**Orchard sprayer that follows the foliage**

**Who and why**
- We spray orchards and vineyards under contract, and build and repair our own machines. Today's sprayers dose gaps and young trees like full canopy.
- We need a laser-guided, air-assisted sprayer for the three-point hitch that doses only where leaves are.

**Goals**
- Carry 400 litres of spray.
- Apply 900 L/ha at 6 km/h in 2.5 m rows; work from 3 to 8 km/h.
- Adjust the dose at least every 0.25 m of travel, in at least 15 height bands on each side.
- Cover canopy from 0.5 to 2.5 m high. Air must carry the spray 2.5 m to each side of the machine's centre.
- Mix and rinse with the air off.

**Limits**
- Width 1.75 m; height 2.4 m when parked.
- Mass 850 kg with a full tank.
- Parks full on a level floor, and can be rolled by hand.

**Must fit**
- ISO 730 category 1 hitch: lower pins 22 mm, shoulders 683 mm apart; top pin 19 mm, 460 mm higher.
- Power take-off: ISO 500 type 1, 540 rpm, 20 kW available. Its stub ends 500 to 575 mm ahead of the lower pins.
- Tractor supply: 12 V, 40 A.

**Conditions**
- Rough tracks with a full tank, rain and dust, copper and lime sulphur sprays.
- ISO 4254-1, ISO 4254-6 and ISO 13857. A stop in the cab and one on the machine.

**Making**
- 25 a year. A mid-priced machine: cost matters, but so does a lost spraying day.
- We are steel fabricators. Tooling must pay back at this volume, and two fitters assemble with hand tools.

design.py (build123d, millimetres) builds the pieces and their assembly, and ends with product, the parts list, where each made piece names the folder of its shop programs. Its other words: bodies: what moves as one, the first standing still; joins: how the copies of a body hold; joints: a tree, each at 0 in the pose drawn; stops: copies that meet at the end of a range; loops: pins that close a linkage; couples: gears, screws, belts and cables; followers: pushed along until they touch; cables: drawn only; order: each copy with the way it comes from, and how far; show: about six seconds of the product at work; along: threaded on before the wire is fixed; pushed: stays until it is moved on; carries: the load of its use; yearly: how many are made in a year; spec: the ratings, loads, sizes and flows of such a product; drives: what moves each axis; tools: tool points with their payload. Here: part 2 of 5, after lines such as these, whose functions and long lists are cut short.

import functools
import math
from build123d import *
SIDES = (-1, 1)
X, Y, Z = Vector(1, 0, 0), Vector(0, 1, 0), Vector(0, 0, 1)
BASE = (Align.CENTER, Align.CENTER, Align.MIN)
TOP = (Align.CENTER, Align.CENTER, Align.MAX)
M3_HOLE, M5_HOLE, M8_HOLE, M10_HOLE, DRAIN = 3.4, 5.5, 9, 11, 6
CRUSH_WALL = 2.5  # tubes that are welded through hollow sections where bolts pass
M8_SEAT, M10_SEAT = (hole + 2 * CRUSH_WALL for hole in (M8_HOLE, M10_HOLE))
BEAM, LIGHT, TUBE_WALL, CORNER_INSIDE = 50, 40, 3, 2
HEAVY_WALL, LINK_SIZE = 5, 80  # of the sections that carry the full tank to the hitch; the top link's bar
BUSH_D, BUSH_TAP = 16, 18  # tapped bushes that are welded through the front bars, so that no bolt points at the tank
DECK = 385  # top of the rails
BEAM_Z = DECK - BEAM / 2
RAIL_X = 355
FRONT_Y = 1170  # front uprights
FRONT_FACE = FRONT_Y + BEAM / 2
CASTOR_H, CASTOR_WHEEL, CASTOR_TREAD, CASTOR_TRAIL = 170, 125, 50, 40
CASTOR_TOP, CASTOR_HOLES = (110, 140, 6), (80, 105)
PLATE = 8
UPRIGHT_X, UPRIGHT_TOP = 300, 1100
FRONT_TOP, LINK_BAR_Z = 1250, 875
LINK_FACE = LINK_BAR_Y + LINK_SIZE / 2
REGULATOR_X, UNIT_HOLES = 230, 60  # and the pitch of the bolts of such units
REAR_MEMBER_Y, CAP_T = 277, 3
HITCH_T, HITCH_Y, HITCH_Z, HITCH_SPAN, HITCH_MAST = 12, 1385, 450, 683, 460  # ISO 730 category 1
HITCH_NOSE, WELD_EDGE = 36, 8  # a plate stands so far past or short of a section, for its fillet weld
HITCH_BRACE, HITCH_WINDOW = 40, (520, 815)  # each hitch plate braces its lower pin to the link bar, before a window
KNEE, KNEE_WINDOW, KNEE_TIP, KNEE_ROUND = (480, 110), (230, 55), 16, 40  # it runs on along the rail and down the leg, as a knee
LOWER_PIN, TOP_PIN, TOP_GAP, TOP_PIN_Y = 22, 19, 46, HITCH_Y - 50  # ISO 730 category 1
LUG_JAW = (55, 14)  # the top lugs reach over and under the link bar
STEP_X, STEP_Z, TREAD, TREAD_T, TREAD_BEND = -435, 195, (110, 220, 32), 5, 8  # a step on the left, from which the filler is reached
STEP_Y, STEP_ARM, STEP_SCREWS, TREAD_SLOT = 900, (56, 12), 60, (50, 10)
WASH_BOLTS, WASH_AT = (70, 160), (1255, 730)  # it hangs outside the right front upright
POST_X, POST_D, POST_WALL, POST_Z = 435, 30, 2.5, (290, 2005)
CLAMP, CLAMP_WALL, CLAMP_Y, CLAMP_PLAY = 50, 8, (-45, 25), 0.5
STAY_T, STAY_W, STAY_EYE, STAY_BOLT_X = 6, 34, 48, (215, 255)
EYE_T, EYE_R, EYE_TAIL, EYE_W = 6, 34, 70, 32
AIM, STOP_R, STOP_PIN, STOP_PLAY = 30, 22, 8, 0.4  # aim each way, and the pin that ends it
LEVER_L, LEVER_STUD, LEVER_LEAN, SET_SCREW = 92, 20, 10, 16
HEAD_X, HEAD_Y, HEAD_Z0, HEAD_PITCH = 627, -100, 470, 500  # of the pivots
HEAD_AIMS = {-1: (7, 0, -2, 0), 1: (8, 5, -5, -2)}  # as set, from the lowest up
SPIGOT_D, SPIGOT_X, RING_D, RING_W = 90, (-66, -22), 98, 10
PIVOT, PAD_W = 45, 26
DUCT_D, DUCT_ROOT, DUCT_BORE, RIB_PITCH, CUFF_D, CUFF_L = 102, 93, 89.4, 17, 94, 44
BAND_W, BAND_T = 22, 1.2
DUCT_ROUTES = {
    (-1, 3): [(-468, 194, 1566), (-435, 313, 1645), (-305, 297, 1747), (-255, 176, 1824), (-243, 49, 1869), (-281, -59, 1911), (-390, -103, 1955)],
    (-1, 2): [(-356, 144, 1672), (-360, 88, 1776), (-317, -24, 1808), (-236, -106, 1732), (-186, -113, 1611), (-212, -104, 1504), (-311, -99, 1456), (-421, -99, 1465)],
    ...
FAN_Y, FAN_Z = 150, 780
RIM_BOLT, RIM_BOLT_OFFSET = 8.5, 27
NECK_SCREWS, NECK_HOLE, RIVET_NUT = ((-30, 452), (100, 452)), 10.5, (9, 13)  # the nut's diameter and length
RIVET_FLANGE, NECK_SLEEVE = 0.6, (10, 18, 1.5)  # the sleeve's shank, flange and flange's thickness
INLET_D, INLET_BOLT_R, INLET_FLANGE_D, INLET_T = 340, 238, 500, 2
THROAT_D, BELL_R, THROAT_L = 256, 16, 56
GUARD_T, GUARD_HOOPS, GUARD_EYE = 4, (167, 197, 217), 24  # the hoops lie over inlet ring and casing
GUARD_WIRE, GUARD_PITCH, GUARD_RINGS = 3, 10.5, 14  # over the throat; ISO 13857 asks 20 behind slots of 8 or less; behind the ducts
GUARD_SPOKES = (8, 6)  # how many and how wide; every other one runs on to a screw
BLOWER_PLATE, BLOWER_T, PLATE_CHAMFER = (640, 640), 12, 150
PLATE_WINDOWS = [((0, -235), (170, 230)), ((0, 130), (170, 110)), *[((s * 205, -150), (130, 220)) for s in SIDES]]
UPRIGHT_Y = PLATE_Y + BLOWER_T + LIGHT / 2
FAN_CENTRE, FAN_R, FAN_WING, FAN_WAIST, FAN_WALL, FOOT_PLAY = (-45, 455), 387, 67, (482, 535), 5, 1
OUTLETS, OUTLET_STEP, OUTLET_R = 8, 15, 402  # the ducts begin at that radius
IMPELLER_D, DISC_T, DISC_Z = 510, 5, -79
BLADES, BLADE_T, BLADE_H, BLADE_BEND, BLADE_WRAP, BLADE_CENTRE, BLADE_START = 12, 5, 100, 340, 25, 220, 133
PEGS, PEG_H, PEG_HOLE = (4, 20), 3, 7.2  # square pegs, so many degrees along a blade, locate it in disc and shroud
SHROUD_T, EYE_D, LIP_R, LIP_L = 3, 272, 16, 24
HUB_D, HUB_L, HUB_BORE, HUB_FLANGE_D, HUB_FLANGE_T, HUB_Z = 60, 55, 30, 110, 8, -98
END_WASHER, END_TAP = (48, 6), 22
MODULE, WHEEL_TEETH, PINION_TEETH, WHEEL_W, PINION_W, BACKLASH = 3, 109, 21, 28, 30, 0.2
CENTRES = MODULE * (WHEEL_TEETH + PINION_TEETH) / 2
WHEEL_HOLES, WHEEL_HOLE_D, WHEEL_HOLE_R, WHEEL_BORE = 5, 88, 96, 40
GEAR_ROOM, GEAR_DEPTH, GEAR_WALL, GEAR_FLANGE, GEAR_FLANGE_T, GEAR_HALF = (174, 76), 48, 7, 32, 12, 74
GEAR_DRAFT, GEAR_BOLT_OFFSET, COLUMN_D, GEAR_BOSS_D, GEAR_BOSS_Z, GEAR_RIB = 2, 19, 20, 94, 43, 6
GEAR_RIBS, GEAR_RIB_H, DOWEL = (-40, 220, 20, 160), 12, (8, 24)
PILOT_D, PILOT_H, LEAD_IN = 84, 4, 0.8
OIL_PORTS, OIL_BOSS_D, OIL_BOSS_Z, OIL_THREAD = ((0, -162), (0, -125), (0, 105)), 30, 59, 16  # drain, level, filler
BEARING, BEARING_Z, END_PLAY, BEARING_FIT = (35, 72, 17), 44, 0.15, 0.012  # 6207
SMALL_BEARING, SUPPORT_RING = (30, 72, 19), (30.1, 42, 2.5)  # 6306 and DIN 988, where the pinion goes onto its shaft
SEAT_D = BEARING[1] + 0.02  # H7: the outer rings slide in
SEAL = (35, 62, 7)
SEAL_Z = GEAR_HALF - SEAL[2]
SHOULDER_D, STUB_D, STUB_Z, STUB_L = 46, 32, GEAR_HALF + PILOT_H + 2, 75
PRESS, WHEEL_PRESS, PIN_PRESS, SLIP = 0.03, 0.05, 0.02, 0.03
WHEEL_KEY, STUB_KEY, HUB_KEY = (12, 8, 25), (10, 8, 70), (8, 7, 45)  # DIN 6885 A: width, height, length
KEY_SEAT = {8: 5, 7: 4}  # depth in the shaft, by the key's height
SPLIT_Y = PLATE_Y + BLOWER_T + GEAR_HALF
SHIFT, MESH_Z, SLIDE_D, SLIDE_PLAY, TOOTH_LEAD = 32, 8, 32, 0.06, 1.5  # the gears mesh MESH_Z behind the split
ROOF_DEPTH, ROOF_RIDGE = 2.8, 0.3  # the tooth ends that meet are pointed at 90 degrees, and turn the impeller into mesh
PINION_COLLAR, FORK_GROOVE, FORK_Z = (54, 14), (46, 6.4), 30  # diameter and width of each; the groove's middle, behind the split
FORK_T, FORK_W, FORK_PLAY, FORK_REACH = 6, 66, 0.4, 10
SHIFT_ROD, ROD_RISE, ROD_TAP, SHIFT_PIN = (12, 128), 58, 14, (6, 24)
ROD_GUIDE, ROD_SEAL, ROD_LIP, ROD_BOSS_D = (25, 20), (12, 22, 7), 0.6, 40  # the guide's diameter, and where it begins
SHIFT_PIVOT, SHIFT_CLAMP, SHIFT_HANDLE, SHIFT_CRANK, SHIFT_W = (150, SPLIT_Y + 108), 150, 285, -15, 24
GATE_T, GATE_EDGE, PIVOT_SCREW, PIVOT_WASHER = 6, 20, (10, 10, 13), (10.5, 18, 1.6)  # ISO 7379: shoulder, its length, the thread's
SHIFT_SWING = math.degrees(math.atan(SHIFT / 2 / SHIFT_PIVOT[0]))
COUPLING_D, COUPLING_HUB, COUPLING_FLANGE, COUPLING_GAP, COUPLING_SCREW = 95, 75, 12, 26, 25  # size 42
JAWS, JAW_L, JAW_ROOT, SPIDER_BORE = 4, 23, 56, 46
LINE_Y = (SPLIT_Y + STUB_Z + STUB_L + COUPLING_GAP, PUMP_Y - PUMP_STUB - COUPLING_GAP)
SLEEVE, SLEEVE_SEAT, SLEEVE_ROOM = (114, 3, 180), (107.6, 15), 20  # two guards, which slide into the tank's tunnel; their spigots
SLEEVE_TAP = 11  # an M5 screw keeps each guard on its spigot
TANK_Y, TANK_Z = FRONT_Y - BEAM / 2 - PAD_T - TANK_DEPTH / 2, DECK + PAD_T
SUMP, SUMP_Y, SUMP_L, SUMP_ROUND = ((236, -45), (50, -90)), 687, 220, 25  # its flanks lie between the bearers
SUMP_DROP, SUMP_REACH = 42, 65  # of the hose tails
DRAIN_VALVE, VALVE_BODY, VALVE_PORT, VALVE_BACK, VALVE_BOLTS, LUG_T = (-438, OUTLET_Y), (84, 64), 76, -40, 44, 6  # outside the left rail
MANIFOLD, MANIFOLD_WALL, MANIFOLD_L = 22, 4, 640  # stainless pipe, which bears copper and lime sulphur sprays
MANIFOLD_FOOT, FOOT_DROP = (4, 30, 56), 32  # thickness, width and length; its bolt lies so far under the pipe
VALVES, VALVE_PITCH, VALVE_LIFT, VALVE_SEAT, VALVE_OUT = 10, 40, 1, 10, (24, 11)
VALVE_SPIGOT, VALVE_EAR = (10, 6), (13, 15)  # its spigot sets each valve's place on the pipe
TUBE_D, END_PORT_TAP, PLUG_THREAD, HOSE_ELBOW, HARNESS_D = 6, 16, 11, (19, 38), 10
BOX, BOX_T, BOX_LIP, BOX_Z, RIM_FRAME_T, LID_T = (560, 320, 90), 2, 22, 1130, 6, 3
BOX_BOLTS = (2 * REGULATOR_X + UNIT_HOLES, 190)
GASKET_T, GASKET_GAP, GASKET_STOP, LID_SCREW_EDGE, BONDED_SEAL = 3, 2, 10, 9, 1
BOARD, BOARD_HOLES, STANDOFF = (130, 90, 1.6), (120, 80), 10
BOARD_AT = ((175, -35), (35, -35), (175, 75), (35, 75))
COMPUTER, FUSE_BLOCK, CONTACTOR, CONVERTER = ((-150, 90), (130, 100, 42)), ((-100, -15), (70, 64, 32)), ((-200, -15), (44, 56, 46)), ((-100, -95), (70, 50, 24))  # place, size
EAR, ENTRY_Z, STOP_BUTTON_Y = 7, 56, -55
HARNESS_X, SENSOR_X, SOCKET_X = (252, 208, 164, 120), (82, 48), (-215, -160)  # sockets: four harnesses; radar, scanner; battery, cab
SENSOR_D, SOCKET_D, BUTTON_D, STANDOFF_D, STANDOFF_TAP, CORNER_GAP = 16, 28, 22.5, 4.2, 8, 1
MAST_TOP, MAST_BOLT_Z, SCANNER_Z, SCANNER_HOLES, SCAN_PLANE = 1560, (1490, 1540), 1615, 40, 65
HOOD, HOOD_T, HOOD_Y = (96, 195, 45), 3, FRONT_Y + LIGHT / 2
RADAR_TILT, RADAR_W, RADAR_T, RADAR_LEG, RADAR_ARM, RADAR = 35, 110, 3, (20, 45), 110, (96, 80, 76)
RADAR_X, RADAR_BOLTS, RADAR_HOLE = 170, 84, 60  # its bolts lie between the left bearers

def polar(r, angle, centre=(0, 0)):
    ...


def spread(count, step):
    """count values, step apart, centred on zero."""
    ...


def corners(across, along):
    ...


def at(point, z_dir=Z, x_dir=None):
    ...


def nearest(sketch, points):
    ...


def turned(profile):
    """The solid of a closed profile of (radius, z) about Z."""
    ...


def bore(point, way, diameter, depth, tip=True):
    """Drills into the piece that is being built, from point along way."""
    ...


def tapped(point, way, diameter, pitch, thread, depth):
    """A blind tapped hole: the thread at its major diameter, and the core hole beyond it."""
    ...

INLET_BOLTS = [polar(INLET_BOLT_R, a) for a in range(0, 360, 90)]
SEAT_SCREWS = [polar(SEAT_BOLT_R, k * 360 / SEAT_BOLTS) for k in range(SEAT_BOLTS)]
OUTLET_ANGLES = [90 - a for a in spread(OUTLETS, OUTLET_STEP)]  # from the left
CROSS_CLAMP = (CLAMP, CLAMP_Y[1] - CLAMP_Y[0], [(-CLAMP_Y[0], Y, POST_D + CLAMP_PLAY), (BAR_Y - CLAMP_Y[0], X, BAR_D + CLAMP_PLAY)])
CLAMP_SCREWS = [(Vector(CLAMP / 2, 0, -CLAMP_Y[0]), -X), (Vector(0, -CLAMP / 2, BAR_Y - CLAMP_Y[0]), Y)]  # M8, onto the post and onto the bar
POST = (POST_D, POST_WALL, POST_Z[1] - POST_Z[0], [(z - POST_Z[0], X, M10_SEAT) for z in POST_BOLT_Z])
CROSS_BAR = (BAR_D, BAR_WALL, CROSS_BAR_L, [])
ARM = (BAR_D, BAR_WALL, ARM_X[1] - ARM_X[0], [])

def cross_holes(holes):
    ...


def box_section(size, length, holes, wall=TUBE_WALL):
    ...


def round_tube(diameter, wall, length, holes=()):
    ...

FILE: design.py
def make_cross_clamp():
    with BuildPart() as clamp:
        add(box_section(*CROSS_CLAMP, CLAMP_WALL))
        for point, way in CLAMP_SCREWS:
            bore(point, way, 8, 2 * CLAMP_WALL)
    return clamp.part


def make_post():
    return round_tube(*POST)


def make_cross_bar():
    return round_tube(*CROSS_BAR)


def make_head_arm():
    return round_tube(*ARM)


def crush_tube(seat, length):
    return (seat, CRUSH_WALL, length)


def make_crush_tube_14x40():
    return round_tube(*crush_tube(M8_SEAT, LIGHT))


def make_crush_tube_16x50():
    return round_tube(*crush_tube(M10_SEAT, BEAM))


def make_crush_tube_16x40():
    return round_tube(*crush_tube(M10_SEAT, LIGHT))


def make_crush_tube_16x30():
    return round_tube(*crush_tube(M10_SEAT, POST_D))


def tapped_bush(length):
    with BuildPart() as bush:
        Cylinder(BUSH_D / 2, length, align=BASE)
        tapped((0, 0, length), -Z, 8, 1.2, BUSH_TAP, BUSH_TAP + 4)
    return bush.part


def make_tapped_bush():
    return tapped_bush(BEAM)


def make_long_bush():
    return tapped_bush(LINK_SIZE)


def make_bearing_ring(size, parting, outer):
    """One ring of a ball bearing. The row of balls is drawn as a ridge on the inner ring"""
    bore_d, outside, width = size
    r, half = parting / 2 + 0.05 * outer, width / 4 + 0.05 * outer
    with BuildPart() as part:
        add(ring(2 * r, outside, width, 1) if outer else ring(bore_d, 2 * r, width, 1))
        balls = [(r, width / 2 - half), (r + 3, width / 2 - half + 1), (r + 3, width / 2 + half - 1), (r, width / 2 + half)]
        add(turned(balls), mode=Mode.SUBTRACT if outer else Mode.ADD)
    return part.part


def make_shaft_guard():
    with BuildPart() as guard:
        add(round_tube(*SLEEVE))
        bore((SLEEVE[0] / 2, 0, SLEEVE_SEAT[1] / 2), -X, M5_HOLE, 2 * SLEEVE[1])
    return guard.part


def make_castor_plate():
    with BuildPart() as plate:
        with BuildSketch():
            RectangleRounded(*CASTOR_TOP[:2], 8)
            Circle(2 * DRAIN, mode=Mode.SUBTRACT)
            with Locations(*corners(*CASTOR_HOLES)):
                Circle(5, mode=Mode.SUBTRACT)  # M10
        extrude(amount=PLATE)
    return plate.part


def make_blower_plate():
    """Carries the casing behind it and the gearbox before it. Its origin is on the impeller's axis."""
    half, low = BLOWER_PLATE[0] / 2, DECK - FAN_Z
    high = low + BLOWER_PLATE[1]
    with BuildPart() as plate:
        with BuildSketch():
            Polygon((-half, low), (half, low), (half, high - PLATE_CHAMFER), (half - PLATE_CHAMFER, high), (PLATE_CHAMFER - half, high), (-half, high - PLATE_CHAMFER), align=None)
            Circle(PILOT_D / 2 + 0.2, mode=Mode.SUBTRACT)
            for place, size in PLATE_WINDOWS:
                with Locations(place):
                    RectangleRounded(*size, 25, mode=Mode.SUBTRACT)
            with Locations(*SEAT_SCREWS):
                Circle(4, mode=Mode.SUBTRACT)  # M8
            with Locations(*[(x, y - CENTRES) for x, y in GEAR_COLUMNS]):
                Circle(5, mode=Mode.SUBTRACT)  # M10
        extrude(amount=BLOWER_T)
    return plate.part


def make_hitch_plate():
    """Its origin is on the lower link pin, with X forward. It lies inside against upright, rail and leg, and takes the ends of link bar and front member."""
    middle, back, brow = (y - HITCH_Y for y in (FRONT_Y, FRONT_Y - BEAM / 2, LINK_FACE + WELD_EDGE))
    rail, under, top = (z - HITCH_Z for z in (BEAM_Z, DECK - BEAM, LINK_BAR_Z + LINK_SIZE / 2 + WELD_EDGE))
    lean = math.atan2(HITCH_NOSE - brow, top - HITCH_NOSE)
    brace = [(brow + (top + HITCH_Z - z) * math.tan(lean) - HITCH_BRACE / math.cos(lean), z - HITCH_Z) for z in HITCH_WINDOW]
    with BuildPart() as plate:
        with BuildSketch() as outline:
            nose, corner = [(HITCH_NOSE, -HITCH_NOSE), (HITCH_NOSE, HITCH_NOSE)], (back, under + BEAM - WELD_EDGE)
            belly = [(middle + x, rail - KNEE[1]) for x in spread(2, 2 * KNEE_ROUND)]
            Polygon(corner, (middle - KNEE[0], rail), (middle - KNEE[0], rail - KNEE_TIP), *belly, *nose, (brow, top), (back, top), align=None)
            fillet(nearest(outline, nose), HITCH_NOSE - 8)
            fillet(nearest(outline, [corner, *belly]), KNEE_ROUND)
            Circle(10.25, mode=Mode.SUBTRACT)  # for the pin's M20 shank
        extrude(amount=HITCH_T)
        with BuildSketch() as windows:
            Polygon(*brace, *[(middle, z) for _, z in brace[::-1]], align=None)
            fillet(windows.vertices(), BEAM / 2)
            knee = [(back, under), (back - KNEE_WINDOW[0], under), (back, under - KNEE_WINDOW[1])]
            Polygon(*knee, align=None)
            fillet(nearest(windows, knee), WELD_EDGE)
        extrude(amount=HITCH_T, mode=Mode.SUBTRACT)
    return plate.part


def make_top_lug():
    """Its origin is on the top link pin, with X forward. Its jaws lead the pull into the upper and the lower wall of the link bar."""
    face, (under, over) = LINK_FACE - TOP_PIN_Y, (LINK_BAR_Z + z - HITCH_Z - HITCH_MAST for z in spread(2, LINK_SIZE))
    back, jaw, r = face - LUG_JAW[0], LUG_JAW[1], HITCH_NOSE - 4
    with BuildPart() as lug:
        with BuildSketch() as outline:
            nose = [(r, -r), (r, r), (-r, r)]
            Polygon((back, over + jaw), (back, over), (face, over), (face, under), (back, under), (back, under - jaw), (face + jaw, under - jaw), *nose, align=None)
            fillet(nearest(outline, nose), HITCH_NOSE - 12)
            Circle(TOP_PIN / 2 + 0.25, mode=Mode.SUBTRACT)
        extrude(amount=PLATE)
    return lug.part


STEP_HOLES = [(x, 0) for x in spread(2, STEP_SCREWS)]
TREAD_SLOTS = [(0, y) for y in spread(7, 25) if abs(y) > STEP_ARM[0] / 2]  # the tread is solid over the arm's edges


def make_step_arm():
    """Is welded under the hanger, which drains through it. Its origin is under the middle of the tread."""
    hanger = -RAIL_X - STEP_X
    with BuildPart() as arm:
        with BuildSketch():
            with Locations((-TREAD[0] / 2, 0)):
                RectangleRounded(TREAD[0] / 2 + hanger + STEP_ARM[0] / 2, STEP_ARM[0], WELD_EDGE, align=(Align.MIN, Align.CENTER))
            with Locations((hanger, 0)):
                Circle(2 * DRAIN, mode=Mode.SUBTRACT)
            with Locations(*STEP_HOLES):
                Circle(4, mode=Mode.SUBTRACT)  # M8
        extrude(amount=STEP_ARM[1])
    return arm.part


def tread_holes():
    """For its screws, and slots that grip the sole and shed mud."""
    with BuildSketch() as holes:
        with Locations(*STEP_HOLES):
            Circle(M8_HOLE / 2)
        with Locations(*TREAD_SLOTS):
            SlotOverall(*TREAD_SLOT)
    return holes.sketch


def make_step_tread():
    """Its ends are turned up, so that a boot can't slip off."""
    deep, half, high = TREAD[0], TREAD[1] / 2, TREAD[2]
    with BuildPart() as tread:
        add(bent([(-half, high), (-half, 0), (half, 0), (half, high)], TREAD_T, deep, Plane.YZ, TREAD_BEND))
        extrude(tread_holes(), TREAD_T, mode=Mode.SUBTRACT)
    return tread.part


DRAIN_Z = TANK_Z + SUMP[1][1] - SUMP_DROP


def make_valve_lug():
    """Hangs on the outside of the left rail. Its origin is on the drain valve's axis."""
    rail, top, half = -RAIL_X - BEAM / 2 - DRAIN_VALVE[0], DECK - DRAIN_Z - 7, VALVE_BOLTS / 2 + 12
    with BuildPart() as lug:
        with BuildSketch() as outline:
            free = [(-half, half), (-half, -14), (half, -14)]
            Polygon(*free, (rail, top - BEAM + 14), (rail, top), (half, top), align=None)
            fillet(nearest(outline, free), 10)
            with Locations(*[(x, 0) for x in spread(2, VALVE_BOLTS)]):
                Circle(M8_HOLE / 2, mode=Mode.SUBTRACT)
        extrude(amount=LUG_T)
    return lug.part


def make_wash_plate():
    """Is welded to the outside of the right front upright. Its origin is between the clean-water tank's bolts, with X forward."""
    rear, front = FRONT_Y - BEAM / 2 + WELD_EDGE - WASH_AT[0], WASH_BOLTS[0] / 2 + 20
    with BuildPart() as plate:
        with BuildSketch():
            with Locations(((rear + front) / 2, 0)):
                RectangleRounded(front - rear, WASH_BOLTS[1] + 40, WELD_EDGE)
            with Locations(*corners(*WASH_BOLTS)):
                Circle(M8_HOLE / 2, mode=Mode.SUBTRACT)
        extrude(amount=LUG_T)
    return plate.part


def make_post_stay():
    """From the post, at its origin, to the top of the blower frame."""
    ends = [(x - POST_X, UPRIGHT_Y) for x in STAY_BOLT_X]
    with BuildPart() as stay:
        with BuildSketch():
            Circle(STAY_EYE / 2)
            for a, b in (((0, 0), ends[1]), ends):
                SlotCenterPoint(((a[0] + b[0]) / 2, (a[1] + b[1]) / 2), b, STAY_W)
            Circle(POST_D / 2 + CLAMP_PLAY, mode=Mode.SUBTRACT)
            with Locations(*ends):
                Circle(M8_HOLE / 2, mode=Mode.SUBTRACT)
        extrude(amount=STAY_T)
    return stay.part


def make_arm_eye():
    """The head turns on this; its stop pin runs in the curved slot."""
    with BuildPart() as eye:
        with BuildSketch():
            Circle(EYE_R)
            with Locations((-EYE_TAIL / 2, 0)):
                RectangleRounded(EYE_TAIL, EYE_W, 4)
            Circle(5.2, mode=Mode.SUBTRACT)
            SlotArc(Edge.make_circle(STOP_R, start_angle=-AIM, end_angle=AIM), STOP_PIN + STOP_PLAY, mode=Mode.SUBTRACT)
        extrude(amount=EYE_T)
    return eye.part


# ---------------------------------------------------------------- inlet and impeller


def flared(throat, wall, bend, length, flange):
    """A spun ring: a flange on z = 0 to wall, which turns up into a throat of that bore and length."""
    r = throat / 2
    with BuildPart() as ring:
        with BuildSketch(Plane.XZ) as section:
            Polygon((r, 0), (flange / 2, 0), (flange / 2, wall), (r + wall, wall), (r + wall, length), (r, length), align=None)
            fillet(section.vertices().group_by(Axis.Y)[0].sort_by(Axis.X)[0], bend + wall)
            fillet([v for v in section.vertices() if abs(v.X - r - wall) + abs(v.Y - wall) < 0.01], bend)
        revolve(axis=Axis.Z)
    return ring.part


def make_inlet_ring():
    with BuildPart() as ring:
        add(flared(THROAT_D, INLET_T, BELL_R, THROAT_L, INLET_FLANGE_D))
        for point in INLET_BOLTS:
            bore((*point, 0), Z, RIM_BOLT, 2 * INLET_T)
    return ring.part


def make_inlet_guard():
    spokes, wide = GUARD_SPOKES
    rings = [*[(k * GUARD_PITCH, GUARD_WIRE) for k in range(3, GUARD_RINGS + 1)], *[(r, GUARD_T) for r in GUARD_HOOPS]]
    with BuildPart() as guard:
        with BuildSketch():
            for r, wire in rings[::-1]:
                Circle(r)
                Circle(r - wire, mode=Mode.SUBTRACT)
            Circle(2 * GUARD_PITCH)
            for spoke in range(spokes // 2):
                reach = GUARD_RINGS * GUARD_PITCH - GUARD_WIRE / 2 if spoke % 2 else INLET_BOLT_R
                Rectangle(2 * reach, wide, rotation=spoke * 360 / spokes)
            with Locations(*INLET_BOLTS):
                Circle(GUARD_EYE / 2)
                Circle(M8_HOLE / 2, mode=Mode.SUBTRACT)
        extrude(amount=GUARD_T)
    return guard.part


BLADE_PLACES = [Rot(0, 0, k * 360 / BLADES) * Pos(BLADE_CENTRE, 0) * Rot(0, 0, BLADE_START) for k in range(BLADES)]
PEG_PLACES = [(place * Pos(*polar(BLADE_BEND, angle))).position for place in BLADE_PLACES for angle in PEGS]


def make_impeller_disc():
    with BuildPart() as disc:
        with BuildSketch():
            Circle(IMPELLER_D / 2)
            Circle(HUB_D / 2 + 0.15, mode=Mode.SUBTRACT)
            with Locations(*PEG_PLACES):
                Circle(PEG_HOLE / 2, mode=Mode.SUBTRACT)
        extrude(amount=DISC_T)
    return disc.part


def make_impeller_blade():
    """Curved about its origin."""
    with BuildPart() as blade:
        with BuildSketch(Plane.XZ):
            with Locations((BLADE_BEND, 0)):
                Rectangle(BLADE_T, BLADE_H, align=(Align.CENTER, Align.MIN))
        revolve(axis=Axis.Z, revolution_arc=BLADE_WRAP)
        wide = math.degrees(BLADE_T / BLADE_BEND)
        for angle in PEGS:
            with BuildSketch(Plane.XZ.rotated((0, 0, angle - wide / 2))):
                with Locations((BLADE_BEND, BLADE_H / 2)):
                    Rectangle(BLADE_T, BLADE_H + 2 * PEG_H)
            revolve(axis=Axis.Z, revolution_arc=wide)
    return blade.part


def make_impeller_shroud():
    with BuildPart() as shroud:
        add(flared(EYE_D, SHROUD_T, LIP_R, LIP_L, IMPELLER_D))
        for point in PEG_PLACES:
            bore(point, Z, PEG_HOLE, 2 * SHROUD_T)
    return shroud.part


def keyway_top(diameter, key):
    """How far from the axis a hub's keyway reaches."""
    return diameter / 2 - KEY_SEAT[key[1]] + key[1] + 0.3


def keyed_bore(diameter, key, length):
    """Cuts a bore along Z through the piece that is being built, with its keyway toward +X."""
    Cylinder(diameter / 2, 2 * length, mode=Mode.SUBTRACT)
    Box(keyway_top(diameter, key), key[0], 2 * length, align=(Align.MIN, Align.CENTER, Align.CENTER), mode=Mode.SUBTRACT)


def key_seat(diameter, key, z):
    """Cuts a P9 key seat toward +X into the shaft that is being built, centred on z."""
    seat = Plane((diameter / 2 - KEY_SEAT[key[1]], 0, z), x_dir=Z, z_dir=X)
    add(seat.location * key_shape(key[0] - PRESS, diameter, key[2]), mode=Mode.SUBTRACT)


def key_shape(width, height, length):
    with BuildPart() as key:
        with BuildSketch():
            SlotOverall(length, width)
        extrude(amount=height)
    return key.part


def stepped(steps, start, edge=0.5):
    """The (radius, z) outline of a turned piece from start through steps of (diameter, end), its outer corners chamfered."""
    points, radii, ends = [], [0, *(d / 2 for d, _ in steps), 0], [start, *(z for _, z in steps)]
    for before, after, z in zip(radii, radii[1:], ends):
        points += [(before, z), (after - edge, z), (after, z + edge)] if after > before else [(before, z - edge), (before - edge, z), (after, z)]
    return points


HUB_FACE = DISC_Z - HUB_Z
HUB_STEPS = [(HUB_D, HUB_FACE - HUB_FLANGE_T), (HUB_FLANGE_D, HUB_FACE), (HUB_D, HUB_L)]


def make_impeller_hub():
    with BuildPart() as hub:
        add(turned(stepped(HUB_STEPS, 0)))
        keyed_bore(HUB_BORE, HUB_KEY, 2 * HUB_L)
        chamfer_bore(HUB_BORE, 0, HUB_L)
    return hub.part


def chamfer_bore(diameter, low, high, edge=0.5):
    r = diameter / 2
    for z, way in ((low, 1), (high, -1)):
        add(turned([(0, z), (r + edge, z), (r - edge, z + 2 * way * edge), (0, z + 2 * way * edge)]), mode=Mode.SUBTRACT)


def ring(bore_d, outside, width, edge=0):
    with BuildPart() as piece:
        Cylinder(outside / 2, width, align=BASE)
        Cylinder(bore_d / 2, width, align=BASE, mode=Mode.SUBTRACT)
        if edge:
            chamfer(piece.edges().filter_by(GeomType.CIRCLE), edge)
    return piece.part


def make_end_washer():
    return ring(M10_HOLE, *END_WASHER)


# ---------------------------------------------------------------- gearbox

GEAR_SLOPE = math.degrees(math.asin((GEAR_ROOM[0] - GEAR_ROOM[1]) / CENTRES))


def both_sides(points):
    return [(s * x, y) for x, y in points for s in SIDES]


BOLT_LINE = [r + GEAR_BOLT_OFFSET for r in GEAR_ROOM]
GEAR_COLUMNS = both_sides([polar(BOLT_LINE[0], -40), polar(105, GEAR_SLOPE + 90, polar(BOLT_LINE[0], GEAR_SLOPE))])
GEAR_BOLTS = both_sides([*[polar(BOLT_LINE[0], a) for a in (-72, -5, GEAR_SLOPE)], polar(BOLT_LINE[1], 60, (0, CENTRES))])
GEAR_DOWELS, DOWEL_HOLES = both_sides([polar(BOLT_LINE[0], 14)]), (DOWEL[0] - PIN_PRESS, DOWEL[0] + SLIP)  # each dowel is tight in one half only
JACK_HOLE = polar(BOLT_LINE[0], -22)  # M8, to push the halves apart
BEARING_AT, ROD_AT = [(0, 0), (0, CENTRES)], (0, CENTRES + ROD_RISE)
SEAT_FLOOR = BEARING_Z + BEARING[2] + END_PLAY
SPIGOT_HOLE = (-SLEEVE_SEAT[0] / 2, 0, GEAR_HALF - SLEEVE_SEAT[1] / 2)


def gear_outline(grow):
    big, small = (r + grow for r in GEAR_ROOM)
    with BuildSketch() as outline:
        with BuildLine():
            low = ThreePointArc(polar(big, 180 - GEAR_SLOPE), (0, -big), polar(big, GEAR_SLOPE))
            high = ThreePointArc(polar(small, GEAR_SLOPE, BEARING_AT[1]), (0, CENTRES + small), polar(small, 180 - GEAR_SLOPE, BEARING_AT[1]))
            Line(low @ 1, high @ 0)
            Line(high @ 1, low @ 0)
        make_face()
    return outline.sketch


def gear_room(stock):
    """The room in a gearbox half, with stock on its bosses."""
    with BuildPart() as room:
        extrude(gear_outline(0), GEAR_DEPTH, taper=GEAR_DRAFT)
        fillet(room.faces().sort_by(Axis.Z)[-1].edges(), 3)
        for place, diameter in zip((*BEARING_AT, ROD_AT), (GEAR_BOSS_D, GEAR_BOSS_D, ROD_GUIDE[0] + 6)):
            with Locations((*place, GEAR_BOSS_Z - stock)):
                Cone(diameter / 2 - 2 - 0.4 * stock, diameter / 2, GEAR_DEPTH - GEAR_BOSS_Z + stock, align=BASE, mode=Mode.SUBTRACT)
    return room.part


def gear_outside(stock):
    """A gearbox half as cast, with stock on the faces that are machined."""
    slope, floor = math.tan(math.radians(GEAR_DRAFT)), GEAR_DEPTH + GEAR_WALL

    def boss(place, diameter, low, high):
        with Locations((*place, low)):
            Cone(diameter / 2 + (high - low) * slope, diameter / 2 - stock * slope, high + stock - low, align=BASE)

    with BuildPart() as case:
        extrude(gear_outline(GEAR_WALL), floor, taper=GEAR_DRAFT)
        fillet(case.faces().sort_by(Axis.Z)[-1].edges(), GEAR_WALL + 3)
        add(Pos(0, 0, -stock) * extrude(gear_outline(GEAR_FLANGE + stock * slope), GEAR_FLANGE_T + stock, taper=GEAR_DRAFT, mode=Mode.PRIVATE))
        for place in GEAR_COLUMNS:
            boss(place, COLUMN_D, GEAR_FLANGE_T - 1, GEAR_HALF)
        with BuildSketch(Plane.XY.offset(GEAR_FLANGE_T - 1)):
            for place, angle in zip(GEAR_COLUMNS, (220, -40, 180 - GEAR_SLOPE, GEAR_SLOPE)):
                with Locations(polar(-8, angle, place)):
                    Rectangle(16, COLUMN_D - 2, rotation=angle)
        extrude(amount=floor - GEAR_FLANGE_T - 4, taper=GEAR_DRAFT)
        boss(BEARING_AT[0], SLEEVE[0], floor - 2, GEAR_HALF)
        boss(BEARING_AT[1], GEAR_BOSS_D, floor - 2, GEAR_HALF)
        boss(ROD_AT, ROD_BOSS_D, floor - 10, GEAR_HALF)
        for place in OIL_PORTS:
            boss(place, OIL_BOSS_D, floor - 10, OIL_BOSS_Z)
        for angle in GEAR_RIBS:
            with BuildSketch(Plane.XY.offset(floor - 1)):
                with Locations(polar(GEAR_ROOM[0] * 0.62, angle)):
                    SlotOverall(GEAR_ROOM[0] * 0.68, GEAR_RIB + 1, rotation=angle)
            extrude(amount=GEAR_RIB_H + 1, taper=GEAR_DRAFT)
    return case.part


def make_gearbox_half():
    """Both halves are alike. A bore that no shaft or rod passes takes an end cap."""
    seal, seat, top = SEAL[1] / 2, SEAT_D / 2, GEAR_HALF + PILOT_H
    with BuildPart() as half:
        add(gear_outside(0))
        add(gear_room(0), mode=Mode.SUBTRACT)
        add(Pos(0, 0, GEAR_HALF - SLEEVE_SEAT[1]) * ring(SLEEVE_SEAT[0], SLEEVE_SEAT[0] + 2 * SLEEVE_ROOM, SLEEVE_SEAT[1]), mode=Mode.SUBTRACT)
        tapped(SPIGOT_HOLE, X, 5, PITCH[5], SLEEVE_TAP, SLEEVE_TAP + 2)
        with Locations(*BEARING_AT):
            with Locations((0, 0, GEAR_HALF)):
                Cylinder(PILOT_D / 2, PILOT_H, align=BASE)
            mouth = [(0, GEAR_BOSS_Z), (seat + LEAD_IN, GEAR_BOSS_Z), (seat, GEAR_BOSS_Z + LEAD_IN)]
            add(turned([*mouth, (seat, SEAT_FLOOR), (seal, SEAT_FLOOR), (seal, top - LEAD_IN), (seal + LEAD_IN, top), (0, top)]), mode=Mode.SUBTRACT)
        holes = [(GEAR_COLUMNS, M10_HOLE), (GEAR_BOLTS, M8_HOLE), (OIL_PORTS, OIL_THREAD), ([JACK_HOLE], 8), ([ROD_AT], ROD_SEAL[1])]
        for places, diameter in (*holes, *[([place], d) for place, d in zip(GEAR_DOWELS, DOWEL_HOLES)]):
            with Locations(*places):
                Cylinder(diameter / 2, top, align=BASE, mode=Mode.SUBTRACT)
        with Locations(ROD_AT):
            chamfer_bore(ROD_SEAL[1], GEAR_BOSS_Z, GEAR_HALF, LEAD_IN)
    return half.part


def gear_teeth(teeth):
    """An involute spur gear of 20 degrees, with the middle of a gap on +X."""
    pitch = MODULE * teeth / 2
    base, root, tip = pitch * math.cos(math.radians(20)), pitch - 1.25 * MODULE, pitch + MODULE

    def half_gap(r):
        roll = [math.tan(a) - a for a in (math.acos(min(base / r, 1)), math.radians(20))]
        return math.degrees(math.pi / 2 / teeth + BACKLASH / 2 / pitch + roll[0] - roll[1])

    low = max(base, root + 0.35 * MODULE)
    foot = [(root, math.degrees(0.2 * MODULE / root)), (root + 0.25 * (low - root), half_gap(low) - math.degrees(0.13 * MODULE / root)), (low, half_gap(low))]
    flank = [(r, half_gap(r)) for r in (low, (low + tip) / 2, tip)]
    edges = []
    for gap in [k * 360 / teeth for k in range(teeth)]:
        edges += [Edge.make_three_point_arc(*[polar(r, gap + s * a) for r, a in arc]) for s in SIDES for arc in (foot, flank)]
        edges += [Edge.make_line(polar(root, gap - foot[0][1]), polar(root, gap + foot[0][1]))]
        edges += [Edge.make_line(polar(tip, gap + flank[2][1]), polar(tip, gap + 360 / teeth - flank[2][1]))]
    return Face(Wire(edges))


def roof_cuts(teeth):
    """Where the two cuts that point the tooth on +X begin. They run outward along it."""
    return [(MODULE * teeth / 2 - TOOTH_LEAD, s * (ROOF_DEPTH + ROOF_RIDGE / 2)) for s in SIDES]


def roof_cutter():
    """A V groove below z = 0, which runs from a round end along X."""
    with BuildPart() as groove:
        with BuildSketch(Plane.YZ):
            Polygon((0, -ROOF_DEPTH), (ROOF_DEPTH, 0), (0, 0), align=None)
        revolve(axis=Axis.Z, revolution_arc=180)
        with BuildSketch(Plane.YZ):
            Polygon((0, -ROOF_DEPTH), (ROOF_DEPTH, 0), (-ROOF_DEPTH, 0), align=None)
        extrude(amount=2 * MODULE)
    return groove.part


def point_teeth(teeth, z):
    """Points the teeth of the gear that is being built, on its face at z."""
    cutter = roof_cutter()
    with Locations(*[Rot(0, 0, (k + 0.5) * 360 / teeth) * Pos(*start, z) for k in range(teeth) for start in roof_cuts(teeth)]):
        add(cutter, mode=Mode.SUBTRACT)


LIGHTENING = [polar(WHEEL_HOLE_R, (k + 0.5) * 360 / WHEEL_HOLES) for k in range(WHEEL_HOLES)]

def make_gear_wheel():
    tip, half = MODULE * (WHEEL_TEETH + 2) / 2, WHEEL_W / 2
    with BuildPart() as wheel:
        add(turned([(0, -half), (tip + TOOTH_LEAD, -half), (tip + TOOTH_LEAD, half - 2 * TOOTH_LEAD), (tip - TOOTH_LEAD, half), (0, half)]))
        with Locations(*LIGHTENING):
            Cylinder(WHEEL_HOLE_D / 2, WHEEL_W, mode=Mode.SUBTRACT)
        keyed_bore(WHEEL_BORE, WHEEL_KEY, WHEEL_W)
        chamfer_bore(WHEEL_BORE, -WHEEL_W / 2, WHEEL_W / 2)
        extrude(Pos(0, 0, -WHEEL_W) * gear_teeth(WHEEL_TEETH), 2 * WHEEL_W, dir=Z, mode=Mode.INTERSECT)
        point_teeth(WHEEL_TEETH, half)
    return wheel.part


# Shafts along Z, from the gearbox's split: the pinion's points to the rear, the input's forward
JOURNAL, SHAFT_END = BEARING[0] + BEARING_FIT, BEARING_Z + BEARING[2]
HUB_SEAT = SPLIT_Y - FAN_Y + HUB_Z
PINION_END = HUB_SEAT + HUB_L - 1
SLIDE_Z = (SMALL_BEARING[2] + SUPPORT_RING[2] - SHAFT_END, MESH_Z + PINION_W / 2 + PINION_COLLAR[1] + 0.5)
PINION_STEPS = [(SMALL_BEARING[0] + BEARING_FIT, SLIDE_Z[0]), (SLIDE_D - SLIP, SLIDE_Z[1]), (SHOULDER_D, BEARING_Z), (JOURNAL, HUB_SEAT), (HUB_BORE - SLIP, PINION_END)]
INPUT_STEPS = [(JOURNAL, -BEARING_Z), (SHOULDER_D, -MESH_Z - WHEEL_W / 2), (WHEEL_BORE + WHEEL_PRESS, WHEEL_W / 2 - MESH_Z - 0.5), (JOURNAL, STUB_Z), (STUB_D - SLIP, STUB_Z + STUB_L)]
HUB_KEY_Z, STUB_KEY_Z, LINE_L = HUB_SEAT + HUB_L / 2, STUB_Z + STUB_L / 2, LINE_Y[1] - LINE_Y[0]
LINE_KEYS = (STUB_L / 2, LINE_L - STUB_L / 2)
SLIDE_KEYWAY = (STUB_KEY[0] + SLIDE_PLAY, STUB_KEY[1])  # D10


def pinion_outline():
    """From the front of the teeth to the back of the collar, with the teeth centred on z = 0."""
    tip, half, collar, groove = MODULE * (PINION_TEETH + 2) / 2, PINION_W / 2, PINION_COLLAR[0] / 2, FORK_GROOVE[0] / 2
    near, far = (FORK_Z - MESH_Z + z for z in spread(2, FORK_GROOVE[1]))
    teeth = [(tip - TOOTH_LEAD, -half), (tip, TOOTH_LEAD - half), (tip, half - TOOTH_LEAD), (tip - TOOTH_LEAD, half)]
    return [(0, -half), *teeth, (collar, half), (collar, near), (groove, near), (groove, far), (collar, far), (collar, half + PINION_COLLAR[1]), (0, half + PINION_COLLAR[1])]


def make_pinion():
    """Slides on a feather key."""
    with BuildPart() as pinion:
        add(turned(pinion_outline()))
        keyed_bore(SLIDE_D, SLIDE_KEYWAY, 2 * PINION_W)
        chamfer_bore(SLIDE_D, -PINION_W / 2, PINION_W / 2 + PINION_COLLAR[1])
        extrude(Pos(0, 0, -PINION_W) * gear_teeth(PINION_TEETH), 3 * PINION_W, dir=Z, mode=Mode.INTERSECT)
        point_teeth(PINION_TEETH, PINION_W / 2)
    return pinion.part


def make_shift_fork():
    """Its origin is on the pinion's axis, with Y toward the rod."""
    half, eye, gap = FORK_W / 2, SHIFT_ROD[0], FORK_GROOVE[0] + 2 * FORK_PLAY
    with BuildPart() as fork:
        with BuildSketch() as outline:
            side = [(half, -FORK_REACH), (half, ROD_RISE / 3), (eye, ROD_RISE + eye - 2)]
            Polygon(*side, *[(-x, y) for x, y in side[::-1]], align=None)
            fillet(outline.vertices(), 5)
            SlotCenterPoint((0, -FORK_REACH), (0, 0), gap, mode=Mode.SUBTRACT)
            with Locations((0, ROD_RISE)):
                Circle(3.1, mode=Mode.SUBTRACT)  # for M6
        extrude(amount=FORK_T)
    return fork.part


ROD_Y = SPLIT_Y - FORK_Z + FORK_T / 2
ROD_PIN_Z = SHIFT_PIVOT[1] - SHIFT / 2 - ROD_Y


def make_shift_rod():
    """The fork is screwed to its end at z = 0."""
    with BuildPart() as bar:
        Cylinder((SHIFT_ROD[0] - SLIDE_PLAY) / 2, SHIFT_ROD[1], align=BASE)
        chamfer(bar.edges().sort_by(Axis.Z)[-1], 1)
        tapped((0, 0, 0), Z, 6, 1, ROD_TAP, ROD_TAP + 3)
        cross_holes([(ROD_PIN_Z, X, SHIFT_PIN[0] - PIN_PRESS)])
    return bar.part


GUIDE_STEPS = [(ROD_GUIDE[0], GEAR_BOSS_Z), (ROD_SEAL[1] + WHEEL_PRESS, SEAL_Z)]


def make_rod_guide():
    """Is pressed into the front half from within; its end is the seal's shoulder."""
    with BuildPart() as guide:
        add(turned(stepped(GUIDE_STEPS, ROD_GUIDE[1])))
        Cylinder(SHIFT_ROD[0] / 2, SEAL_Z, align=BASE, mode=Mode.SUBTRACT)
    return guide.part


def make_shift_lever():
    """Its origin is on its pivot. The slot toward -X takes the rod's pin."""
    reach = SHIFT_PIVOT[0]
    with BuildPart() as lever:
        with BuildSketch():
            for end in ((-reach - 2, 0), polar(SHIFT_HANDLE, SHIFT_CRANK)):
                SlotCenterPoint((end[0] / 2, end[1] / 2), end, SHIFT_W)
            Circle(PIVOT_SCREW[0] / 2 + 0.1, mode=Mode.SUBTRACT)
            with Locations((-reach, 0)):
                SlotCenterToCenter(6, SHIFT_PIN[0] + 0.3, mode=Mode.SUBTRACT)
            with Locations(polar(SHIFT_CLAMP, SHIFT_CRANK)):
                Circle(5, mode=Mode.SUBTRACT)  # M10
        extrude(amount=PLATE)
    return lever.part


def make_shift_gate():
    """Is welded to the right blower upright, with its origin on the lever's pivot. The clamp's stud runs in the curved slot."""
    x, y = UPRIGHT_X - SHIFT_PIVOT[0], UPRIGHT_Y + LIGHT / 2 - SHIFT_PIVOT[1]
    with BuildPart() as gate:
        with BuildSketch() as outline:
            free = [(x + GATE_EDGE, 0), (-GATE_EDGE, GATE_EDGE), (-GATE_EDGE, -GATE_EDGE), (x - 2 * GATE_EDGE, y / 2)]
            Polygon((x - LIGHT / 2, y), (x + LIGHT / 2, y), *free, align=None)
            fillet(nearest(outline, free), GATE_EDGE - 5)
            Circle(4, mode=Mode.SUBTRACT)  # M8
            SlotArc(Edge.make_circle(SHIFT_CLAMP, start_angle=SHIFT_CRANK - SHIFT_SWING, end_angle=SHIFT_CRANK + SHIFT_SWING), 10 + STOP_PLAY, mode=Mode.SUBTRACT)
        extrude(amount=GATE_T)
    return gate.part


def make_pinion_shaft():
    with BuildPart() as shaft:
        add(turned(stepped(PINION_STEPS, -SHAFT_END)))
        key_seat(SLIDE_D, STUB_KEY, 0)
        key_seat(HUB_BORE, HUB_KEY, HUB_KEY_Z)
        tapped((0, 0, PINION_END), -Z, 10, 1.5, END_TAP, END_TAP + 5)
    return shaft.part


def make_input_shaft():
    with BuildPart() as shaft:
        add(turned(stepped(INPUT_STEPS, -SHAFT_END)))
        key_seat(WHEEL_BORE, WHEEL_KEY, -MESH_Z)
        key_seat(STUB_D, STUB_KEY, STUB_KEY_Z)
    return shaft.part


SPACER = (BEARING[0] + 0.2, SHOULDER_D, BEARING_Z + MESH_Z - WHEEL_W / 2)


def make_wheel_spacer():
    return ring(*SPACER, 0.5)


def make_intermediate_shaft():
    """Bright bar, h9."""
    with BuildPart() as shaft:
        Cylinder(STUB_D / 2, LINE_L, align=BASE)
        for z in LINE_KEYS:
            key_seat(STUB_D, STUB_KEY, z)
    return shaft.part


# ---------------------------------------------------------------- manifolds and electrics

VALVE_X = spread(VALVES, VALVE_PITCH)
VALVE_SCREWS = [(s * VALVE_EAR[0], s * VALVE_EAR[1]) for s in SIDES]


def make_manifold_foot():
    """Its origin is on its bolt, with Y up to the pipe."""
    thick, wide, long = MANIFOLD_FOOT
    with BuildPart() as foot:
        with BuildSketch():
            with Locations((0, (long - wide) / 2)):
                RectangleRounded(wide, long, 5)
            Circle(M8_HOLE / 2, mode=Mode.SUBTRACT)
        extrude(amount=thick)
    return foot.part


def make_manifold():
    """A pipe along Z: ten valves stand on it, a hose feeds one end, and a plug shuts the other."""
    with BuildPart() as pipe:
        add(Pos(0, 0, -MANIFOLD_L / 2) * round_tube(MANIFOLD, MANIFOLD_WALL, MANIFOLD_L))
        for side in SIDES:
            tapped((0, 0, side * MANIFOLD_L / 2), -side * Z, OIL_THREAD, 1.5, END_PORT_TAP, END_PORT_TAP + 4)
        for z in VALVE_X:
            bore((0, MANIFOLD / 2, z), -Y, VALVE_SPIGOT[0], MANIFOLD / 2, tip=False)
    return pipe.part


def bent(points, thickness, width, plane, radius=None):
    """A strip of that width, bent along the points of its outer skin; the metal lies to their left. The inside radius is one thickness, if none is given."""
    line, radius = [Vector(p) for p in points], radius or thickness
    ways = [(b - a).normalized() for a, b in zip(line, line[1:])]
    lefts = [Z.cross(w) for w in (ways[0], *ways, ways[-1])]
    other = [p + (m + n) * (thickness / (1 + m.dot(n))) for p, m, n in zip(line, lefts, lefts[1:])]
    with BuildSketch() as section:
        Polygon(*[(p.X, p.Y) for p in line + other[::-1]], align=None)
        for k in range(1, len(line) - 1):
            outer, inner = (line[k], other[k])[:: 1 if ways[k - 1].cross(ways[k]).Z > 0 else -1]
            fillet(section.vertices().sort_by_distance(outer)[0], radius + thickness)
            fillet(section.vertices().sort_by_distance(inner)[0], radius)
    with BuildPart() as strip:
        extrude(plane * section.sketch, width / 2, both=True)
    return strip.part


def ears(unit):
    (x, y), size = unit
    return [(x + s * (size[0] / 2 + EAR), y + s * (size[1] / 2 - EAR)) for s in SIDES]


BOX_UNITS = (COMPUTER, FUSE_BLOCK, CONTACTOR, CONVERTER)
STANDOFFS = [(x + u, y + v) for x, y in BOARD_AT for u, v in corners(*BOARD_HOLES)] + [p for unit in BOX_UNITS for p in ears(unit)]
LID = (BOX[0] + 2 * BOX_LIP, BOX[1] + 2 * BOX_LIP)
LID_SCREWS = [(x, s * (LID[1] / 2 - LID_SCREW_EDGE)) for s in SIDES for x in spread(4, 170)] + [(s * (LID[0] / 2 - LID_SCREW_EDGE), 0) for s in SIDES]
ENTRIES = [(x, SOCKET_D + 0.5) for x in (*HARNESS_X, *SOCKET_X)] + [(x, SENSOR_D + 0.5) for x in SENSOR_X]
WALL_H, OPENING = BOX[2] - RIM_FRAME_T, (BOX[0] - 2 * BOX_T, BOX[1] - 2 * BOX_T)


def make_control_box():
    """A channel, to which two ends and a rim are welded all round."""
    half = BOX[1] / 2
    with BuildPart() as box:
        add(bent([(-half, WALL_H), (-half, 0), (half, 0), (half, WALL_H)], BOX_T, OPENING[0], Plane.YZ))
        for places, diameter in ((STANDOFFS, STANDOFF_D), (corners(*BOX_BOLTS), M8_HOLE)):
            with Locations(*places):
                Cylinder(diameter / 2, BOX_T, align=BASE, mode=Mode.SUBTRACT)
        for x, diameter in ENTRIES:
            bore((x, -half, ENTRY_Z), Y, diameter, 2 * BOX_T)
    return box.part


def make_box_end():
    """Its hole takes the stop button at one end of the box, and the vent at the other."""
    with BuildPart() as end:
        with BuildSketch() as outline:
            Rectangle(BOX[1], WALL_H, align=(Align.CENTER, Align.MIN))
            fillet(outline.vertices().group_by(Axis.Y)[0], 2 * BOX_T)
            with Locations((STOP_BUTTON_Y, ENTRY_Z)):
                Circle(BUTTON_D / 2, mode=Mode.SUBTRACT)
        extrude(amount=BOX_T)
    return end.part


def lid_layer(thickness, hole, opened=True):
    with BuildPart() as layer:
        with BuildSketch():
            RectangleRounded(*LID, 6)
            with Locations(*LID_SCREWS):
                Circle(hole / 2, mode=Mode.SUBTRACT)
            if opened:
                RectangleRounded(*OPENING, 3, mode=Mode.SUBTRACT)
        extrude(amount=thickness)
    return layer.part


def make_box_rim():
    return lid_layer(RIM_FRAME_T, 5)  # M5, outside the seal


def make_lid_gasket():
    """A spacer in each of its holes stops the lid when the foam is squeezed by a third."""
    return lid_layer(GASKET_T, GASKET_STOP)


def make_box_lid():
    return lid_layer(LID_T, M5_HOLE, opened=False)


def make_driver_board():
    with BuildPart() as board:
        with BuildSketch():
            Rectangle(*BOARD[:2])
            with Locations(*corners(*BOARD_HOLES)):
                Circle(1.6, mode=Mode.SUBTRACT)
        extrude(amount=BOARD[2])
    return board.part


HOOD_TOP = HOOD[0] / 2
HOOD_HOLES = [(p, M3_HOLE) for p in corners(SCANNER_HOLES, SCANNER_HOLES)] + [((0, z - SCANNER_Z), M8_HOLE) for z in MAST_BOLT_Z]


def make_scanner_hood():
    """Its origin is on the scanner's axis. Its roof and cheeks end short of the plane of the scan."""
    half, bend = HOOD[0] / 2, 2 * HOOD_T
    with BuildPart() as hood:
        add(bent([(HOOD_TOP - HOOD[1], 0), (HOOD_TOP, 0), (HOOD_TOP, HOOD[2])], HOOD_T, HOOD[0] - 2 * bend - 4 * CORNER_GAP, Plane.YZ))
        with Locations((0, (HOOD_TOP - bend - 2 * CORNER_GAP + HOOD_TOP - HOOD[1]) / 2)):
            add(bent([(-half, HOOD[2]), (-half, 0), (half, 0), (half, HOOD[2])], HOOD_T, HOOD[1] - bend - 2 * CORNER_GAP, Plane.XZ))
        for place, diameter in HOOD_HOLES:
            bore((*place, 0), Z, diameter, 2 * HOOD_T)
    return hood.part


RADAR_SEAT = at((0, *polar(RADAR_HOLE, RADAR_TILT, (RADAR_LEG[1], 0))), (0, *polar(1, RADAR_TILT + 90)), X)


def make_radar_bracket():
    """Its origin lies between its two bolts. Y is up, and its arm leans forward so that the radar looks down."""
    with BuildPart() as bracket:
        add(bent([(-RADAR_LEG[0], 0), (RADAR_LEG[1], 0), polar(RADAR_ARM, RADAR_TILT, (RADAR_LEG[1], 0))], RADAR_T, RADAR_W, Plane.YZ))
        for x in spread(2, RADAR_BOLTS):
            bore((x, 0, 0), Z, M8_HOLE, 2 * RADAR_T)
        for x in spread(2, UNIT_HOLES):
            bore((RADAR_SEAT * Pos(x, 0, 0)).position, RADAR_SEAT.z_axis.direction, M8_HOLE, 2 * RADAR_T)
    return bracket.part


# ---------------------------------------------------------------- places that pieces and routes share

HEADS = [(side, level) for side in SIDES for level in range(4)]
FAN = at((0, FAN_Y, FAN_Z), -Y, X)
TANK = at((0, TANK_Y, TANK_Z), -Y, X)
CONTROL = at((0, FRONT_FACE, BOX_Z), Y, -X)


def arm_z(level):
    return HEAD_Z0 + level * HEAD_PITCH


def head_place(side, level):
    return at((side * HEAD_X, HEAD_Y, arm_z(level)), -Y, side * X) * Rot(0, 0, side * HEAD_AIMS[side][level]) * Pos(-PIVOT, 0, 0)


def outlet_place(number):
    """Where a duct begins on the distributor, with Z along its spigot and X to the rear."""
    angle = OUTLET_ANGLES[number]
    return FAN * at((*polar(OUTLET_R, angle, FAN_CENTRE), 0), (*polar(1, angle), 0), Z)


def cuff_place(side, level):
    """Where a duct ends on its head, with Z along the spigot toward the duct, and X to the rear."""
    return head_place(side, level) * at((SPIGOT_X[1], 0, 0), -X, Z)


# ---------------------------------------------------------------- bought: air


def duct_path(side, level):
    start, end = outlet_place(list(DUCT_ROUTES).index((side, level))), cuff_place(side, level)
    ways = [start.z_axis.direction, -end.z_axis.direction]
    return Edge.make_spline([start.position + ways[0] * CUFF_L, *map(Vector, DUCT_ROUTES[side, level]), end.position - ways[1] * CUFF_L], ways, scale=False)


def make_duct(side, level):
    """Polyurethane duct on a wire helix, cut to length, as it lies. The helix is drawn as rings."""
    path = duct_path(side, level)
    ribs, across, planes = 2 * round(path.length / RIB_PITCH / 2), -Y, []
    for share in [(k + f) / ribs for k in range(ribs) for f in (0, 0.36, 0.64)] + [1]:
        way = path.tangent_at(share)
        across = (across - way * across.dot(way)).normalized()
        planes.append(Plane(path.position_at(share), across, way))
    cuff = planes[0].offset(-CUFF_L)
    skin = [(CUFF_D if k in (0, len(planes) - 1) else DUCT_D if k % 3 else DUCT_ROOT, p) for k, p in enumerate(planes)]
    rings = [(CUFF_D, cuff), *skin, *[(DUCT_BORE, p) for p in (*planes[::-6], cuff)]]
    wires = [Wire.make_circle(d / 2, p) for d, p in rings]
    return Solid.make_loft([*wires, wires[0]], ruled=True)


def make_duct_cuff():
    """The far end of a duct, which is stretched over the spigot of a head and moves with it."""
    return ring(DUCT_BORE, CUFF_D, CUFF_L)


def make_band_clamp():
    """A heavy hose clamp with its bolt toward +X."""
    r = CUFF_D / 2 + BAND_T
    with BuildPart() as band:
        Cylinder(r, BAND_W)
        with Locations(*[(r + 2, y, 0) for y in (-16, 16)]):
            Cylinder(7, BAND_W)
        with Locations(at((r + 4.5, -34, 0), Y)):
            Cylinder(3, 60, align=BASE)
        with BuildSketch(Plane.XZ.offset(-24)):
            with Locations((r + 4.5, 0)):
                RegularPolygon(5, 6, major_radius=False)
        extrude(amount=-7)
        Cylinder(CUFF_D / 2, BAND_W, mode=Mode.SUBTRACT)
    return band.part


def make_clamp_lever():
    with BuildPart() as lever:
        add(turned([(0, -LEVER_STUD), (5, -LEVER_STUD), (5, 0), (11, 0), (11, 12), (12.5, 14), (12.5, 34), (9, 38), (0, 38)]))
        with BuildSketch(Plane.XY.offset(23)) as grip:
            Polygon((0, -9), (LEVER_L, -6), (LEVER_L + 3, 7), (0, 9), align=None)
            fillet(grip.vertices().sort_by(Axis.X)[-2:], 3)
        extrude(amount=11)
    return lever.part


def plug_cap(size, wall, round_tube_end=False, brim=0):
    """A plastic cap that is pressed into the end of a tube. Its ribs are drawn as squeezed, and as one band."""
    plug = size - 2 * wall + 2 * PRESS
    with BuildPart() as cap:
        with BuildSketch():
            Circle(size / 2 + brim) if round_tube_end else RectangleRounded(size, size, wall + CORNER_INSIDE)
        extrude(amount=CAP_T)
        with BuildSketch():
            Circle(plug / 2) if round_tube_end else RectangleRounded(plug, plug, CORNER_INSIDE)
        extrude(amount=-8)
    return cap.part


# ---------------------------------------------------------------- bought: fasteners and machine parts

PITCH = {3: 0.5, 4: 0.7, 5: 0.8, 6: 1, 8: 1.25, 10: 1.5, 20: 2.5}
HEXAGON = {8: (13, 5.3, 6.8, 9.2), 10: (16, 6.4, 8.4, 11.4), 20: (30, 12.5, 18, 24)}  # flats, head, nut, nut with its nylon


def hexagon(flats, z, height, mode=Mode.ADD):
    with BuildSketch(Plane.XY.offset(z)) as section:
        RegularPolygon(flats / 2, 6, major_radius=False)
    extrude(section.sketch, height, mode=mode)


@functools.cache
def hex_bolt(d, length):
    with BuildPart() as bolt:
        Cylinder(d / 2, length, align=TOP)
        hexagon(HEXAGON[d][0], 0, HEXAGON[d][1])
    return bolt.part


@functools.cache
def cap_screw(d, length):
    with BuildPart() as screw:
        Cylinder(d / 2, length, align=TOP)
        Cylinder({3: 5.5, 4: 7, 5: 8.5, 6: 10, 8: 13, 10: 16}[d] / 2, d, align=BASE)
        hexagon({3: 2.5, 4: 3, 5: 4, 6: 5, 8: 6, 10: 8}[d], d / 2, d, Mode.SUBTRACT)
    return screw.part


@functools.cache
def dome_screw(d, length, head, height, key):
    with BuildPart() as screw:
        with BuildSketch(Plane.XZ):
            with BuildLine():
                Polyline((0.2 * head, height), (0, height), (0, -length), (d / 2, -length), (d / 2, 0), (head / 2, 0), (head / 2, 0.15 * height))
                RadiusArc((head / 2, 0.15 * height), (0.2 * head, height), -0.6 * head)
            make_face()
        revolve(axis=Axis.Z)
        hexagon(key, height / 2, height, Mode.SUBTRACT)
    return screw.part


def button_screw(length):
    return dome_screw(8, length, 14, 4.4, 5)


def make_set_screw():
    with BuildPart() as screw:
        add(turned([(0, 0), (4, 0), (4, 0.6 - SET_SCREW), (3.4, -SET_SCREW), (0, -SET_SCREW)]))
        hexagon(4, -4.7, 5, Mode.SUBTRACT)
    return screw.part


@functools.cache
def lock_nut(d):
    flats, _, body, height = HEXAGON[d]
    with BuildPart() as nut:
        hexagon(flats, 0, body)
        Cylinder(0.46 * flats, height, align=BASE)
        Cylinder(d / 2, height, align=BASE, mode=Mode.SUBTRACT)
    return nut.part


def dowel(d, length):
    return turned(stepped([(d, length)], 0, 0.1 * d))


def make_standoff():
    """Blind, so that the box stays tight. Its clinching head lies flush in the sheet and isn't drawn."""
    r, floor = STANDOFF_D / 2, STANDOFF - STANDOFF_TAP
    return turned([(0, 0), (r, 0), (r, STANDOFF), (1.5, STANDOFF), (1.5, floor), (0, floor)])


def make_rivet_nut():
    """M6, with its flange on z = 0. The collar that is upset behind the wall is left out."""
    r, length = RIVET_NUT[0] / 2 + PRESS, RIVET_NUT[1]
    return turned([(3, -length), (r, -length), (r, 0), (r + 2, 0), (r + 2, RIVET_FLANGE), (3, RIVET_FLANGE)])


def limiter(bore_d, size, length):
    """A flanged sleeve in the casing, so that its screw clamps metal and not the plastic."""
    shank, flange, thick = size
    return turned([(bore_d / 2, -length), (shank / 2, -length), (shank / 2, 0), (flange / 2, 0), (flange / 2, thick), (bore_d / 2, thick)])


def make_pivot_screw():
    d, shoulder, threaded = PIVOT_SCREW
    with BuildPart() as screw:
        add(turned(stepped([(8, -shoulder), (d, 0), (16, 7)], -shoulder - threaded, 0.2)))
        hexagon(5, 3, 5, Mode.SUBTRACT)
    return screw.part


def screw_plug(breather=False):
    with BuildPart() as plug:
        Cylinder(OIL_THREAD / 2, PLUG_THREAD, align=TOP)
        Cylinder(11, 3, align=BASE)
        hexagon(17, 3, 6)
        if breather:
            with Locations((0, 0, 9)):
                Cylinder(10, 8, align=BASE)
            bore((0, 0, -PLUG_THREAD), Z, 3, PLUG_THREAD + 12)
            cross_holes([(12, X, 2)])
    return plug.part


def end_cap(seal):
    r, wide = seal[1] / 2, seal[2]
    return turned([(r - 3, 0), (r, 0), (r, wide), (0, wide), (0, wide - 2), (r - 3, wide - 2)])


def lip_seal(seal, squeeze=PRESS):
    """Its lip is drawn by squeeze into the shaft or rod."""
    lip, r, wide = seal[0] / 2 - squeeze, seal[1] / 2, seal[2]
    wall = (r - lip) / 4
    return turned([(lip, 1), (lip + wall, 0.5), (lip + wall, 5), (r - wall, 5), (r - wall, 0), (r, 0), (r, wide), (lip + 1, wide), (lip, 2)])


def jaws(turn, start, length):
    """The jaws of one coupling hub, as they stand between the arms of its spider."""
    with BuildPart() as claws:
        for k in range(JAWS):
            with BuildSketch(Plane.XZ.rotated((0, 0, turn + (k + 1 / 8) * 360 / JAWS))):
                with Locations((JAW_ROOT / 2, start)):
                    Rectangle((COUPLING_D - JAW_ROOT) / 2, length, align=Align.MIN)
            revolve(axis=Axis.Z, revolution_arc=90 / JAWS)
    return claws.part


def make_coupling_hub():
    """Keyed, with a set screw. It is fixed on its shaft in the open, and its jaws are then plugged into the spider."""
    with BuildPart() as hub:
        add(turned([(0, 0), (COUPLING_HUB / 2, 0), (COUPLING_HUB / 2, STUB_L - COUPLING_FLANGE), (COUPLING_D / 2, STUB_L - COUPLING_FLANGE), (COUPLING_D / 2, STUB_L), (0, STUB_L)]))
        add(jaws(0, STUB_L, JAW_L))
        keyed_bore(STUB_D + SLIP, (STUB_KEY[0] + SLIP, STUB_KEY[1]), STUB_L)
        chamfer_bore(STUB_D + SLIP, 0, STUB_L)
        bore((0, COUPLING_D / 2, COUPLING_SCREW), -Y, 8, COUPLING_D / 2)
    return hub.part


def make_coupling_spider():
    """It is drawn as thick as the pips that keep the hubs apart."""
    with BuildPart() as spider:
        add(ring(SPIDER_BORE, COUPLING_D - 1, COUPLING_GAP))
        for turn in (0, 180 / JAWS):
            add(jaws(turn, 0, COUPLING_GAP), mode=Mode.SUBTRACT)
    return spider.part


def make_castor_top():
    with BuildPart() as top:
        with BuildSketch():
            RectangleRounded(*CASTOR_TOP[:2], 8)
            with Locations(*corners(*CASTOR_HOLES)):
                Circle(M10_HOLE / 2, mode=Mode.SUBTRACT)
        extrude(amount=-CASTOR_TOP[2])
        add(turned([(0, -4), (35, -4), (37, -7), (37, -12), (8, -12), (8, -20), (20, -20), (20, -24), (0, -24)]))
    return top.part


AXLE = Vector(0, -CASTOR_TRAIL, CASTOR_WHEEL / 2 - CASTOR_H)
